**Hand-over: parallel-action flat-nose pliers for orthopaedic theatres**

I visited a hospital group's instrument buyer and two trauma surgeons. They hold, bend, flatten and pull wires and pins with ordinary pliers, which pinch at one point and let the work turn. They want reusable pliers whose jaws stay parallel. They have separate cutters and locking tools, so neither is needed here.

**The work**
- Wires from 0.6 mm, pins to 5 mm, fixator bars to 12 mm.
- Long pins are held across the jaws and also in line with the tool, running out behind it.
- Gripping length at least 30 mm.
- The front 20 mm of the nose goes into narrow wounds: no wider than 10 mm, and each jaw no thicker than 4 mm at the tip.
- Faces parallel within 0.2 mm over the gripping length, at any opening and also under a hard squeeze.

**The hand**
- Squeezed with one gloved hand, up to 300 N. That must put at least 1,200 N on the work and leave no permanent set, even with the work at the very tips.
- On a 5 mm pin, no more than 100 mm over the handles, for smaller hands.
- No heavier than 300 g. No longer than 210 mm closed, to fit their trays.

**Cleaning**
- Machine wash, then steam at 134 °C for 3 minutes, after every use. ISO 13402 applies.
- No closed hollows. Water and steam must reach everywhere.

**Business**
- 4,000 a year. A mid-priced instrument: it must feel sound, but buyers compare prices.
- We have what any instrument maker has: turning, milling, spark erosion, sheet and bar cutting, presses, grinding, welding, heat treatment, polishing and marking. Outside suppliers offer forgings, castings, moulded parts, springs, fasteners and coatings.

## Design

## What a 300 N squeeze does

I take the hand's force as acting 100 mm behind the pivot. If both jaws move straight in, the grip is the same wherever the work sits. The pieces feel the difference: work at the tips also tries to turn each jaw. Tip work is therefore the load case, closed and wide open.

## Keeping the faces parallel

Two handles cross like an X. Each carries one rivet ahead of the pivot and one behind it. A jaw hangs on the front rivet of one handle, and a slot in its tail runs on the rear rivet of the other. The rivets lie 21.2 and 21.4 mm from the pivot along the tool, so they move in together. Over a 20° swing of each handle the front one moves 6.77 mm and the rear one 6.71 mm.

| Choice | Taken | Weighed | Why it loses |
|---|---|---|---|
| Jaw motion | Rivet and slot | Plain hinge | A 5 mm pin 30 mm ahead of the pivot leaves the gap varying by 5/30 × 35 = 5.8 mm along the faces |
| Tail guide | Slot | 15 mm link | The tail slides 8.8 mm; a link swinging ±4.4 mm lifts it 4.4²/(2 × 15) = 0.65 mm and tilts the jaw |
| Pivot to front rivet | 21.2 mm | 27 mm | Grip is 300 × 100/27 = 1,110 N, under 1,200 |
| | | 16 mm | 20° of swing opens only 9.8 mm |
| Pivot | Two short rivets | One through pin | It blocks a long pin held in line with the tool |
| Outer handle | Stepped cheeks | Straight, wider fork | Leaves 2.3 mm beside each side of the jaws, so four spacers |
| Opening | Fingers | Spring between the grips | Lies in the way of long pins and adds a crevice |

With 21.2 mm the grip is 300 × 100/21.2 = 1,415 N closed. Wide open the lever shortens to 17.2 mm and the grip rises to about 1,745 N.

## Following the load from tip to pivot

The tip is 28.3 mm ahead of the front rivet. The rear rivet is 42.6 mm behind it closed and 33.8 mm open.

- **Guide rivet:** 1,415 × 28.3/42.6 = 940 N closed, 1,460 N open.
- **Jaw rivet:** grip plus that reaction, 2,355 N closed and 3,200 N open.
- **Pivot:** 300 + 3,200 + 1,460 = 4,960 N open, or 2,480 N on each short rivet.

The jaw rivet bends between cheek centres 11.2 mm apart under a 9 mm jaw, so the moment is the load × 1.675 mm. Its 5.45 mm journal sees 32 × 3,200 × 1.675/(π × 5.45³) = 340 MPa, against 500 to 650 MPa expected of the headed shank. A 4.45 mm journal would see 620 MPa, and most of that range is too weak for it. The guide rivet has the smaller load, and at 3.95 mm sees about 400 MPa.

The jaw rivet's head is 6.6 mm wide; the guide rivet's stays at 5.6 mm, because the outer handle's rear step begins right beside it. Round the jaw rivet's hole the ear keeps at least 1.5 mm of steel. Each cheek takes 1,600 N there, which shears it at 1,600/(2 × 1.5 × 2) = 270 MPa.

## Jaws that reach in and hold fine wire

Each jaw is 9 mm wide and grows from 3.3 mm at the tip to 15.6 mm at the rivet. Its teeth cover 35 mm at 0.75 mm pitch. The second jaw's teeth are half a pitch further on, so the crests interlock by 0.2 mm and press fine wire into the grooves opposite. Behind the teeth the heel drops 1 mm, so it never takes the squeeze.

The slot lies 0.04 mm inward, which makes the tips meet first. Its root is the opening stop. Closed, the outer prong bends at that root: 940 × 8.76/(9 × 3.44²/6) = 460 MPa, before the round root raises it. At about 51 HRC the jaws yield at about 1,400 MPa.

The pivot rivets have their heads inside the fork, with 6.9 mm clear between them for a 5 mm pin. A round relief in each jaw lets the heads pass.

## Handles light enough for the tray

Solid grips about 9 mm deep would have some 120 mm² of section, against 50 mm² for a 2 mm sheet channel. Over 105 mm and two handles that adds about 110 g and breaks the 300 g limit. So each handle is one sheet pressed into a U. The back stops behind the rear rivet, and the walls go on as cheeks 9.2 mm apart. A 2 mm radius leads the cheeks into the back, because that corner is in tension at every squeeze.

The outer handle's cheeks step out 2.2 mm, one sheet plus 0.2 mm of play, to pass over the inner handle. They step back at the rivets, so both sides use the same jaw blank and rivets.

## Materials and processes at 4,000 a year

This volume pays for simple press tools and a heading die, but hardly for progressive dies.

| Piece | No. | Material | Process | What it asks of the shape |
|---|---|---|---|---|
| Inner handle | 1 | 420 stainless | Blank cut, pressed to a U, trimmed, reamed, hardened; pivot hole honed | One thickness, generous bends |
| Outer handle | 1 | 420 stainless | The same without honing; a second press tool closes the ears | Sloping steps, clear of the rivet heads |
| Jaw, counter jaw | 1 each | 420 stainless | Cut from plate, milled, hardened, sides ground | Parallel sides, a level back for the vise, round slot root |
| Jaw rivet, guide rivet | 2 each | 304 stainless | Cold headed, ground, end drilled | Solid where sheared, hollow where rolled |
| Pivot rivet | 2 | 304 stainless | Cold headed, end drilled | Short enough to enter from inside the fork |

Hardened 420 pins would not roll over. Headed 304 gains strength in the shank, needs no heat treatment and resists steam. Jaw and guide rivets end in a shoulder against the far cheek, so rolling the tail clamps that cheek and does not pinch the fork onto the jaw.

No finished parts are bought, only sheet, plate, wire and a steam-proof lubricant.

## Building from the inside out

1. Pass the inner handle crosswise through the raised part of the outer fork.
2. Put in the pivot rivets from the throat and roll their ends over the outer cheeks.
3. Fit and roll the guide rivets.
4. Slide in the jaws, tail first.
5. Fit the jaw rivets, try the motion and roll them.
6. Oil the joints and check that the faces close parallel.

## Check against the brief

| Target | Verdict |
|---|---|
| Opening for 12 mm | Met: 13.3 mm |
| Gripping length 30 mm | Met: 35 mm |
| Nose 10 mm wide for 20 mm; tip 4 mm | Met: 9 mm wide for about 23 mm, up to the handle's ear; tip 3.3 mm |
| 5 mm pin in line with the tool | Met: 6.9 mm between the pivot heads |
| Parallel within 0.2 mm | Missed under load. Unloaded, the slot geometry gives 0.05/41 × 35 × 2 = 0.09 mm. Play can bring it to about 0.22 mm, and a hard squeeze at the tips to an estimated 0.7 mm. Before release the cheeks, the outer handle's front step and the guide rivets must become stiffer and the rivets' play smaller, within the 55 g left under 300 g; how far, and whether 55 g is enough, has still to be worked out |
| 1,200 N from 300 N | To be tested: 1,415 N at the least before friction. With the work at the tips, a friction coefficient of about 0.14 uses up the 215 N of margin, and even oiled steel can reach that. If the grip falls short, the front and rear rivets must move nearer the pivot, for which the opening has 1.3 mm to spare |
| Wire from 0.6 mm | To be tested: across the tips, a 0.6 mm wire sinks into a groove and leaves the faces about 0.42 mm apart, so in a hard squeeze the rear teeth should start to share the load |
| No set at 300 N | To be tested |
| 100 mm over the handles on a 5 mm pin | Met: 85 mm |
| 300 g; 210 mm | Met: 245 g; 184 mm |
| Steam, washing, ISO 13402 | To be tested; every hollow is open |
| Mid price | Not costed |

The doubt about set lies in the outer handle's front step. It is estimated at 975 MPa with 12 mm work at the tips, against a yield of about 1,150 MPa for handles at about 45 HRC. The first lot needs a squeeze test at both ends of travel. The model does not have the changes for parallel faces yet: the cheeks, front step and guide rivets are not yet stiffened, nor is the rivets' play reduced. It also still has the narrow gaps beside the jaws and cheeks.

I accept these trade-offs:
- Fully open, the handles span 134 mm, and the fingers must spread them.
- The jaws move forward 4 mm as they close.
- The pivot rivets are only work-hardened and must be kept oiled.
- The pliers do not come apart, and the narrow gaps beside the jaws and cheeks cannot be brushed. Blood left there could infect the next patient, so before release soiled pliers must be shown to come out of the machine wash clean; otherwise the gaps must be widened, and the jaws will rock more.

design.py (build123d, millimetres) builds the pieces and their assembly, and ends with product, the parts list, where each made piece names the folder of its shop programs.

FILE: design.py
"""Parallel-action flat-nose pliers in stainless steel."""
from math import acos, cos, sin

from build123d import *


# Handles and jaws are laid out as they lie when closed: X toward the grips, Y outward, Z across.

# Linkage, from the pivot. Both rivets stand almost equally far along the tool, which keeps the jaws parallel.
FRONT = Vector(-21.2, -8)  # rivet that carries one jaw
REAR = Vector(21.4, 10.1)  # rivet that guides the other
SWING = 20  # of each handle, from closed to open
PLAY = 0.05  # of the rivets in their holes and slots
FRONT_OPEN, REAR_OPEN = FRONT.rotate(Axis.Z, SWING), REAR.rotate(Axis.Z, SWING)

# Jaw, from its rivet hole
JAW_WIDTH = 9
GROOVES = 48
TOOTH_PITCH = 0.75
TOOTH_DEPTH = 0.3
TOOTH_MESH = 0.2  # how far the crests of one jaw enter the grooves of the other
JAW_FACE = FRONT.Y - TOOTH_MESH / 2
JAW_TIP = -28.3
TIP_HEIGHT = 3.3
TEETH_END = JAW_TIP + (GROOVES - 1) * TOOTH_PITCH
FIRST_GROOVE = JAW_TIP
COUNTER_GROOVE = FIRST_GROOVE + TOOTH_PITCH / 2  # the teeth interlock, and so hold the finest wire
HEEL_DROP = 1  # behind the teeth, so that the heels never take the squeeze
JAW_BACK = 7.5
JAW_SHOULDER = -0.5
SHOULDER_RADIUS = 8
JAW_END = 45
PRONG_TAPER = (9.5, 1.5)  # begins behind the root of the outer prong, and lets it pass under the handle's back
TAIL_SIDE = -4
TAIL_RADIUS = 6
RELIEF = -FRONT.X
RELIEF_RADIUS = 6.5
CORNER_RADIUS = 0.5
FRONT_HOLE = 5.5  # its rivet carries the grip and the push of the tail
REAR_HOLE = 4  # in the near cheeks, and the width of the slot
TOE_IN = 0.04  # holds the tail out, so that the tips meet first
SLOT_Y = REAR.Y + FRONT.Y - TOE_IN
SLOT_ROOT = REAR_OPEN.X - FRONT_OPEN.X  # the opening stop

# Handles, from the pivot; the edges are trimmed out of a deeper form
SHEET = 2
SIDE_PLAY = 0.1  # on each side of a jaw
CHEEK_PLAY = 0.2  # between the cheeks of the two handles
FORK_GAP = JAW_WIDTH + 2 * SIDE_PLAY
FORK_WIDTH = FORK_GAP + 2 * SHEET
FORK_END = (28.5, 17)
FORK_RADIUS = 2  # leads the back into the cheeks without a notch or a feather edge
GRIP_WIDTH = 15.6
GRIP_FLARE = (30, 42)
BACK_LINE = [(-35, 19), (32, 19), (101, 33.4), (145, 18.6)]
BLEND_RADIUS = 30
BOW_RADIUS = 100
CROWN_RADIUS = 6
FORM_FOOT = -25
EAR_CORNER = (-24, -12.2)
UPPER_EDGE = [(-26, -7.8), (-24.2, -3.5), (-19, -1.6), (-11.5, 0.5), (-7, 4), (-3.5, 7.2), (4.5, 9.8), (16, 13.4), FORK_END]
LOWER_EDGE = [(-17.5, -13.1), (-3, -10), (11.5, -3.9), (30, 4.6), (50, 11.4), (80, 19.5), (102, 22.3), (120, 20.7),
              (128, 20), (133, 20.5), (135.5, 23)]
NOTCHES = 18  # on both grips
NOTCH_START = 30.5  # along the back line, from its rear end
NOTCH_PITCH = 3.6
NOTCH_RADIUS = 1.2
NOTCH_DEPTH = 0.3

# Steps in the outer handle: a point on the foot of each, and the direction in which it rises
FRONT_STEP = ((-18.8, -4.4), 45)
REAR_STEP = ((20.3, 7.5), 247)
STEP = SHEET + CHEEK_PLAY
STEP_RADIUS = SHEET  # a tighter step would crack
STEP_TOP = 15
EAR_STROKE = FRONT_STEP[1]  # from Y: after the square fold, a second tool closes the ears along the front step

# Jaw rivet and guide rivet; heads are (diameter, height)
JAW_RIVET_HEAD = (6.6, 1.6)
GUIDE_RIVET_HEAD = (5.6, 1.6)  # the rear step leaves no room for a wider one
RIVET_CHAMFER = 0.4
RIVET_SHOULDER = 0.4  # a side, from the journal down to the tail
RIVET_WALL = 0.5  # from the tail's hole to its bore
RIVET_ROLL = 0.6  # height of the rolled end, and its lap over the cheek
RIVET_FLOOR = FORK_WIDTH / 2 - 0.4  # of the bore; the tail is solid where it is sheared
RIVET_POINT = 0.6  # depth of the drill's cone, in radii of the bore
INNER_NEAR, OUTER_NEAR = 1, -1  # the side of each handle, along its Z, on which the heads lie

# Pivot rivet: one in each pair of cheeks, which leaves the throat open for long wire
PIVOT_HOLE = 8
PIVOT_SHOULDER = PIVOT_HOLE - PLAY
PIVOT_OUTER_HOLE = 6
PIVOT_SHANK = PIVOT_OUTER_HOLE - PLAY
PIVOT_LEAD_IN = 0.2
PIVOT_HEAD = (10, 1)
PIVOT_HEAD_PLAY = 0.15
PIVOT_ROLL = (8, 0.8)
PIVOT_BORE = 4.3
PIVOT_UNDER = FORK_GAP / 2 - PIVOT_HEAD_PLAY
PIVOT_SEAT = FORK_GAP / 2 + STEP
PIVOT_TOP = PIVOT_SEAT + SHEET
PIVOT_FLOOR = PIVOT_TOP - 0.6
PIVOT_POINT = PIVOT_FLOOR - 0.3 * PIVOT_BORE


def upright(point, heading):
    """A sketch plane across the tool, through a point, with its x axis at an angle to X."""
    way = Vector(1, 0).rotate(Axis.Z, heading)
    return Plane(point, x_dir=way, z_dir=way.rotate(Axis.Z, -90))


def back_profile():
    """The line of a handle's back, closed well below the cheeks."""
    front, blend, bow, end = BACK_LINE
    with BuildSketch() as profile:
        Polygon((front[0], FORM_FOOT), (end[0], FORM_FOOT), end, bow, blend, front, align=None)
        fillet(profile.vertices().sort_by_distance(blend)[0], BLEND_RADIUS)
        fillet(profile.vertices().sort_by_distance(bow)[0], BOW_RADIUS)
    return profile.sketch


def plain_form(inset):
    """A handle's pressed form before trimming: its outside, or its inside for an inset of one sheet."""
    fork, grip = FORK_WIDTH / 2 - inset, GRIP_WIDTH / 2 - inset
    front, end = BACK_LINE[0][0], BACK_LINE[-1][0]
    profile = offset(back_profile(), -inset)
    with BuildPart() as form:
        with BuildSketch(Plane.XZ):
            with BuildLine():
                FilletPolyline((front, fork), (GRIP_FLARE[0], fork), (GRIP_FLARE[1], grip), (end, grip), radius=BLEND_RADIUS)
                Polyline((end, grip), (end, 0), (front, 0), (front, fork))
            make_face()
            mirror(about=Plane.XZ)
        extrude(amount=40, both=True)
        extrude(profile, amount=GRIP_WIDTH, both=True, mode=Mode.INTERSECT)
        crown = form.edges().filter_by(lambda edge: edge.bounding_box().min.Y > 0 and abs(edge.center().Z) > fork / 2)
        fillet(crown, CROWN_RADIUS - inset)
    return form.part


def stepped_form(inset, steps=(FRONT_STEP, REAR_STEP)):
    """The outer handle's form: between two steps its cheeks stand out over the inner handle."""
    low, span, far = FORK_WIDTH / 2 - inset, 2 * STEP_RADIUS + SHEET, 90
    slope, hollow = acos(1 - STEP / span), STEP_RADIUS + inset
    with BuildPart() as middle:
        with Locations((BACK_LINE[0][0], FORM_FOOT)):
            Box(2 * far, STEP_TOP - inset - FORM_FOOT, far, align=(Align.MIN, Align.MIN, Align.CENTER))
        for foot, heading in steps:
            with BuildSketch(upright(foot, heading)):
                with BuildLine():
                    rise = RadiusArc((0, low), (hollow * sin(slope), low + hollow * (1 - cos(slope))), -hollow)
                    crest = TangentArc(rise @ 1, (span * sin(slope), low + STEP), tangent=rise % 1)
                    Polyline(crest @ 1, (far, low + STEP), (far, 0), (0, 0), rise @ 0)
                make_face()
                mirror(about=Plane.XZ)
            extrude(amount=far, both=True, mode=Mode.INTERSECT)
    return plain_form(inset) + middle.part


def side_outline():
    """The trimmed edges of ear, cheek and grip; behind the fork it takes in the whole back."""
    above = BACK_LINE[2][1]
    with BuildSketch() as outline:
        with BuildLine():
            Spline(EAR_CORNER, *UPPER_EDGE)
            Spline(EAR_CORNER, *LOWER_EDGE)
            Polyline(FORK_END, (FORK_END[0], above), (LOWER_EDGE[-1][0], above), LOWER_EDGE[-1])
        make_face()
        fillet(outline.vertices().sort_by_distance(FORK_END)[0], FORK_RADIUS)
    return outline.sketch


def grip_notches():
    """A row of round bars that lie across the back."""
    back = Wire(back_profile().edges().filter_by(lambda edge: edge.bounding_box().min.Y > 0))
    places = [(NOTCH_START + k * NOTCH_PITCH) / back.length for k in range(NOTCHES)]
    with BuildPart() as notches:
        with Locations([back @ u + (back % u).rotate(Axis.Z, -90) * (NOTCH_RADIUS - NOTCH_DEPTH) for u in places]):
            Cylinder(NOTCH_RADIUS, GRIP_WIDTH)
    return notches.part


def handle(form, stroke, pivot_hole, near):
    """One sheet pressed to a form. The back is cut away between the cheeks, along the stroke of the last tool."""
    outside, inside, outline, notches = form(0), form(SHEET), side_outline(), grip_notches()
    with BuildPart() as part:
        add(outside)
        add([inside, notches], mode=Mode.SUBTRACT)
        extrude(outline, amount=GRIP_WIDTH, both=True, mode=Mode.INTERSECT)
        with BuildSketch(upright(FORK_END, stroke)):
            RectangleRounded(40, FORK_GAP, FORK_RADIUS, align=(Align.MAX, Align.CENTER))
        extrude(amount=15, both=True, mode=Mode.SUBTRACT)
        # Pivot and rivet holes, in line through both cheeks; the near cheek takes a rivet's journal, the far one its tail
        Hole(pivot_hole / 2)
        for place, hole in (FRONT, FRONT_HOLE), (REAR, REAR_HOLE):
            with Locations(place):
                Hole(hole / 2 - RIVET_SHOULDER)
            with BuildSketch(Plane(place)):
                Circle(hole / 2)
            extrude(amount=near * FORK_WIDTH, mode=Mode.SUBTRACT)
    return part.part


def make_inner_handle():
    return handle(plain_form, 0, PIVOT_HOLE, INNER_NEAR)


def make_outer_handle():
    return handle(stepped_form, EAR_STROKE, PIVOT_OUTER_HOLE, OUTER_NEAR)


def jaw_outline(face_stock=0):
    """Nose, back, tail and heel, with the relief that clears the heads of the pivot rivets."""
    face, heel = JAW_FACE - face_stock, JAW_FACE + HEEL_DROP
    tip, shoulder = (JAW_TIP, JAW_FACE + TIP_HEIGHT), (JAW_SHOULDER, JAW_BACK)
    tail, prong = (JAW_END, TAIL_SIDE), (JAW_END, JAW_BACK - PRONG_TAPER[1])
    with BuildSketch() as outline:
        Polygon((JAW_TIP, face), (TEETH_END - face_stock, face), (TEETH_END + HEEL_DROP, heel), (RELIEF, heel), (RELIEF, TAIL_SIDE),
                tail, prong, (JAW_END - PRONG_TAPER[0], JAW_BACK), shoulder, tip, align=None)
        with Locations((RELIEF, FRONT.Y)):
            Circle(RELIEF_RADIUS, mode=Mode.SUBTRACT)
        for corner, radius in (tail, TAIL_RADIUS), (prong, CORNER_RADIUS), (shoulder, SHOULDER_RADIUS), (tip, CORNER_RADIUS):
            fillet(outline.vertices().sort_by_distance(corner)[0], radius)
    return outline.sketch


def toothed_jaw(first_groove):
    outline = jaw_outline()
    with BuildPart() as part:
        extrude(outline, amount=JAW_WIDTH / 2, both=True)
        # Rivet hole, guide slot and cross teeth
        with BuildSketch():
            Circle(FRONT_HOLE / 2)
            SlotCenterPoint((JAW_END, SLOT_Y), (SLOT_ROOT, SLOT_Y), REAR_HOLE)
            with Locations([(first_groove + k * TOOTH_PITCH, JAW_FACE) for k in range(GROOVES)]):
                RegularPolygon(TOOTH_DEPTH, 4)
        extrude(amount=JAW_WIDTH, both=True, mode=Mode.SUBTRACT)
    return part.part


def make_jaw():
    return toothed_jaw(FIRST_GROOVE)


def make_counter_jaw():
    return toothed_jaw(COUNTER_GROOVE)


def rivet_radii(hole):
    """Journal, tail and bore of the rivet for a hole or slot."""
    journal = (hole - PLAY) / 2
    return journal, journal - RIVET_SHOULDER, hole / 2 - RIVET_SHOULDER - RIVET_WALL


def shoulder_rivet(hole, head):
    """The hollow tail is rolled over the far cheek and clamps it on the shoulder, so setting leaves the fork its width."""
    half, seat, end = FORK_WIDTH / 2, -FORK_GAP / 2, -FORK_WIDTH / 2 - RIVET_ROLL
    (head_d, head_h), (journal, tail, bore) = head, rivet_radii(hole)
    with BuildPart() as rivet:
        with BuildSketch(Plane.XZ) as section:
            Polygon((0, RIVET_POINT * bore - RIVET_FLOOR), (bore, -RIVET_FLOOR), (bore, end), (tail + RIVET_ROLL, end),
                    (tail + RIVET_ROLL, -half), (tail, -half), (tail, seat), (journal, seat), (journal, half),
                    (head_d / 2, half), (head_d / 2, half + head_h), (0, half + head_h), align=None)
            fillet(section.vertices().group_by(Axis.Y)[0], 0.8 * RIVET_ROLL)
            chamfer(section.vertices().sort_by_distance((head_d / 2, half + head_h))[0], RIVET_CHAMFER)
        revolve(axis=Axis.Z)
    return rivet.part


def make_jaw_rivet():
    return shoulder_rivet(FRONT_HOLE, JAW_RIVET_HEAD)


def make_guide_rivet():
    return shoulder_rivet(REAR_HOLE, GUIDE_RIVET_HEAD)


def make_pivot_rivet():
    """The inner cheek turns, oiled, on the shoulder; the hollow end is rolled over the outer cheek."""
    (head_d, head_h), (roll_d, roll_h) = PIVOT_HEAD, PIVOT_ROLL
    shoulder, shank, bore = PIVOT_SHOULDER / 2, PIVOT_SHANK / 2, PIVOT_BORE / 2
    with BuildPart() as rivet:
        with BuildSketch(Plane.XZ) as section:
            Polygon((0, PIVOT_UNDER - head_h), (head_d / 2, PIVOT_UNDER - head_h), (head_d / 2, PIVOT_UNDER),
                    (shoulder, PIVOT_UNDER), (shoulder, PIVOT_SEAT), (shank, PIVOT_SEAT), (shank, PIVOT_TOP),
                    (roll_d / 2, PIVOT_TOP), (roll_d / 2, PIVOT_TOP + roll_h), (bore, PIVOT_TOP + roll_h),
                    (bore, PIVOT_FLOOR), (0, PIVOT_POINT), align=None)
            fillet(section.vertices().group_by(Axis.Y)[-1], 0.9 * roll_h)
            chamfer(section.vertices().sort_by_distance((shoulder, PIVOT_SEAT))[0], PIVOT_LEAD_IN)
        revolve(axis=Axis.Z)
    return rivet.part


if __name__ == "__main__":
    inner, outer, jaw, counter_jaw = make_inner_handle(), make_outer_handle(), make_jaw(), make_counter_jaw()
    jaw_rivet, guide_rivet, pivot_rivet = make_jaw_rivet(), make_guide_rivet(), make_pivot_rivet()

    opened = Rot(Z=SWING)
    height = max((opened * piece).bounding_box().max.X for piece in (inner, outer))
    right = Plane((0, 0, height), x_dir=(0, 0, -1), z_dir=(0, -1, 0)).location
    left = right * Rot(X=180)
    front_left, front_right = right * Pos(FRONT_OPEN), right * Pos(FRONT_OPEN.X, -FRONT_OPEN.Y)
    rear_right, rear_left = right * Pos(REAR_OPEN), right * Pos(REAR_OPEN.X, -REAR_OPEN.Y)

    assembly = Compound(children=[
        left * opened * outer,  # Outer handle-1
        right * opened * inner,  # Inner handle-1
        front_left * Rot(X=180) * jaw,  # Jaw-1
        front_right * counter_jaw,  # Counter jaw-1
        *[place * jaw_rivet for place in (front_left, front_right)],  # Jaw rivet
        *[place * guide_rivet for place in (rear_left, rear_right)],  # Guide rivet
        *[place * pivot_rivet for place in (right, left)],  # Pivot rivet
    ])

    ACROSS, ALONG = [0, 1, 0], [0, 0, 1]
    THROAT = 2 * (PIVOT_UNDER - PIVOT_HEAD[1])
    INNER_RIVETS = ["Jaw rivet-1", "Guide rivet-2"]
    OUTER_RIVETS = ["Jaw rivet-2", "Guide rivet-1", "Pivot rivet-1", "Pivot rivet-2"]
    STEEL = {"material": "stainless steel 420", "finish": "polished stainless steel"}
    # Rivet wire hardens where it is headed, stays ductile where it is set, and needs no heat treatment to resist steam
    RIVET_STEEL = {**STEEL, "material": "stainless steel 304"}
    product = {
        "name": "Parallel-action flat-nose pliers",
        "yearly": 4000,
        "pieces": {
            "Outer handle": {"folder": "outer_handle", **STEEL},
            "Inner handle": {"folder": "inner_handle", **STEEL},
            "Jaw": {"folder": "jaw", **STEEL},
            "Counter jaw": {"folder": "counter_jaw", **STEEL},
            "Jaw rivet": {"folder": "jaw_rivet", "set": True, **RIVET_STEEL},
            "Guide rivet": {"folder": "guide_rivet", "set": True, **RIVET_STEEL},
            "Pivot rivet": {"folder": "pivot_rivet", "set": True, **RIVET_STEEL},
        },
        # In the hand no piece stands still; the left jaw is taken as the fixed one
        "bodies": {
            "left jaw": ["Jaw-1"],
            "inner handle": ["Inner handle-1", *INNER_RIVETS],
            "outer handle": ["Outer handle-1", *OUTER_RIVETS],
            "right jaw": ["Counter jaw-1"],
        },
        "joins": [
            *[[rivet, "Inner handle-1", "stake"] for rivet in INNER_RIVETS],
            *[[rivet, "Outer handle-1", "stake"] for rivet in OUTER_RIVETS],
        ],
        # Only the squeeze is driven: each jaw follows it and turns on its front rivet by one handle's swing
        "joints": [
            {"name": "left rivet", "type": "hinge", "on": "left jaw", "moves": "inner handle", "at": list(front_left.position), "axis": ACROSS,
             "range": [0, SWING + 0.1]},
            {"name": "squeeze", "type": "hinge", "on": "inner handle", "moves": "outer handle", "at": [0, 0, height], "axis": [0, -1, 0],
             "range": [0, 2 * SWING], "holds_by": "hand"},
            {"name": "right rivet", "type": "hinge", "on": "outer handle", "moves": "right jaw", "at": list(front_right.position), "axis": ACROSS,
             "range": [0, SWING + 0.1]},
        ],
        "loops": [
            {"between": ["left jaw", "outer handle"], "type": "slot", "at": list(rear_left.position), "axis": ACROSS, "along": ALONG},
            {"between": ["right jaw", "inner handle"], "type": "slot", "at": list(rear_right.position), "axis": ACROSS, "along": ALONG},
        ],
        # Opening ends with both rear rivets at the roots of their slots, closing when the teeth meet
        "stops": [
            {"joint": "squeeze", "at": 0, "between": ["Guide rivet-1", "Jaw-1"]},
            {"joint": "squeeze", "at": 0, "between": ["Guide rivet-2", "Counter jaw-1"]},
            {"joint": "squeeze", "at": 2 * SWING, "between": ["Jaw-1", "Counter jaw-1"]},
        ],
        "order": [
            {"put": ["Outer handle-1"]},
            {"put": ["Inner handle-1"], "from": [1, 0, -1], "travel": 50},
            {"put": ["Pivot rivet-1"], "path": [[0, THROAT, 0], [0, 0, 40]]},
            {"put": ["Pivot rivet-2"], "path": [[0, -THROAT, 0], [0, 0, 40]]},
            {"put": ["Guide rivet-1", "Guide rivet-2"], "from": [0, -1, 0], "travel": 25},
            {"put": ["Jaw-1", "Counter jaw-1"], "from": ALONG, "travel": 55},
            {"put": ["Jaw rivet-1", "Jaw rivet-2"], "from": [0, -1, 0], "travel": 25},
        ],
        "show": 2 * [{"move": {"squeeze": 2 * SWING}, "seconds": 1.5}, {"move": {"squeeze": 0}, "seconds": 1.5}],
        "stands": False,
        # A hard squeeze, and the grip that it gives at the tips
        "spec": {"loads": [
            {"joint": "squeeze", "newtons": 300},
            {"on": "Counter jaw-1", "newtons": 1500, "way": [1, 0, 0], "at": list((front_right * Pos(JAW_TIP + TOOTH_PITCH, JAW_FACE)).position)},
        ]},
    }
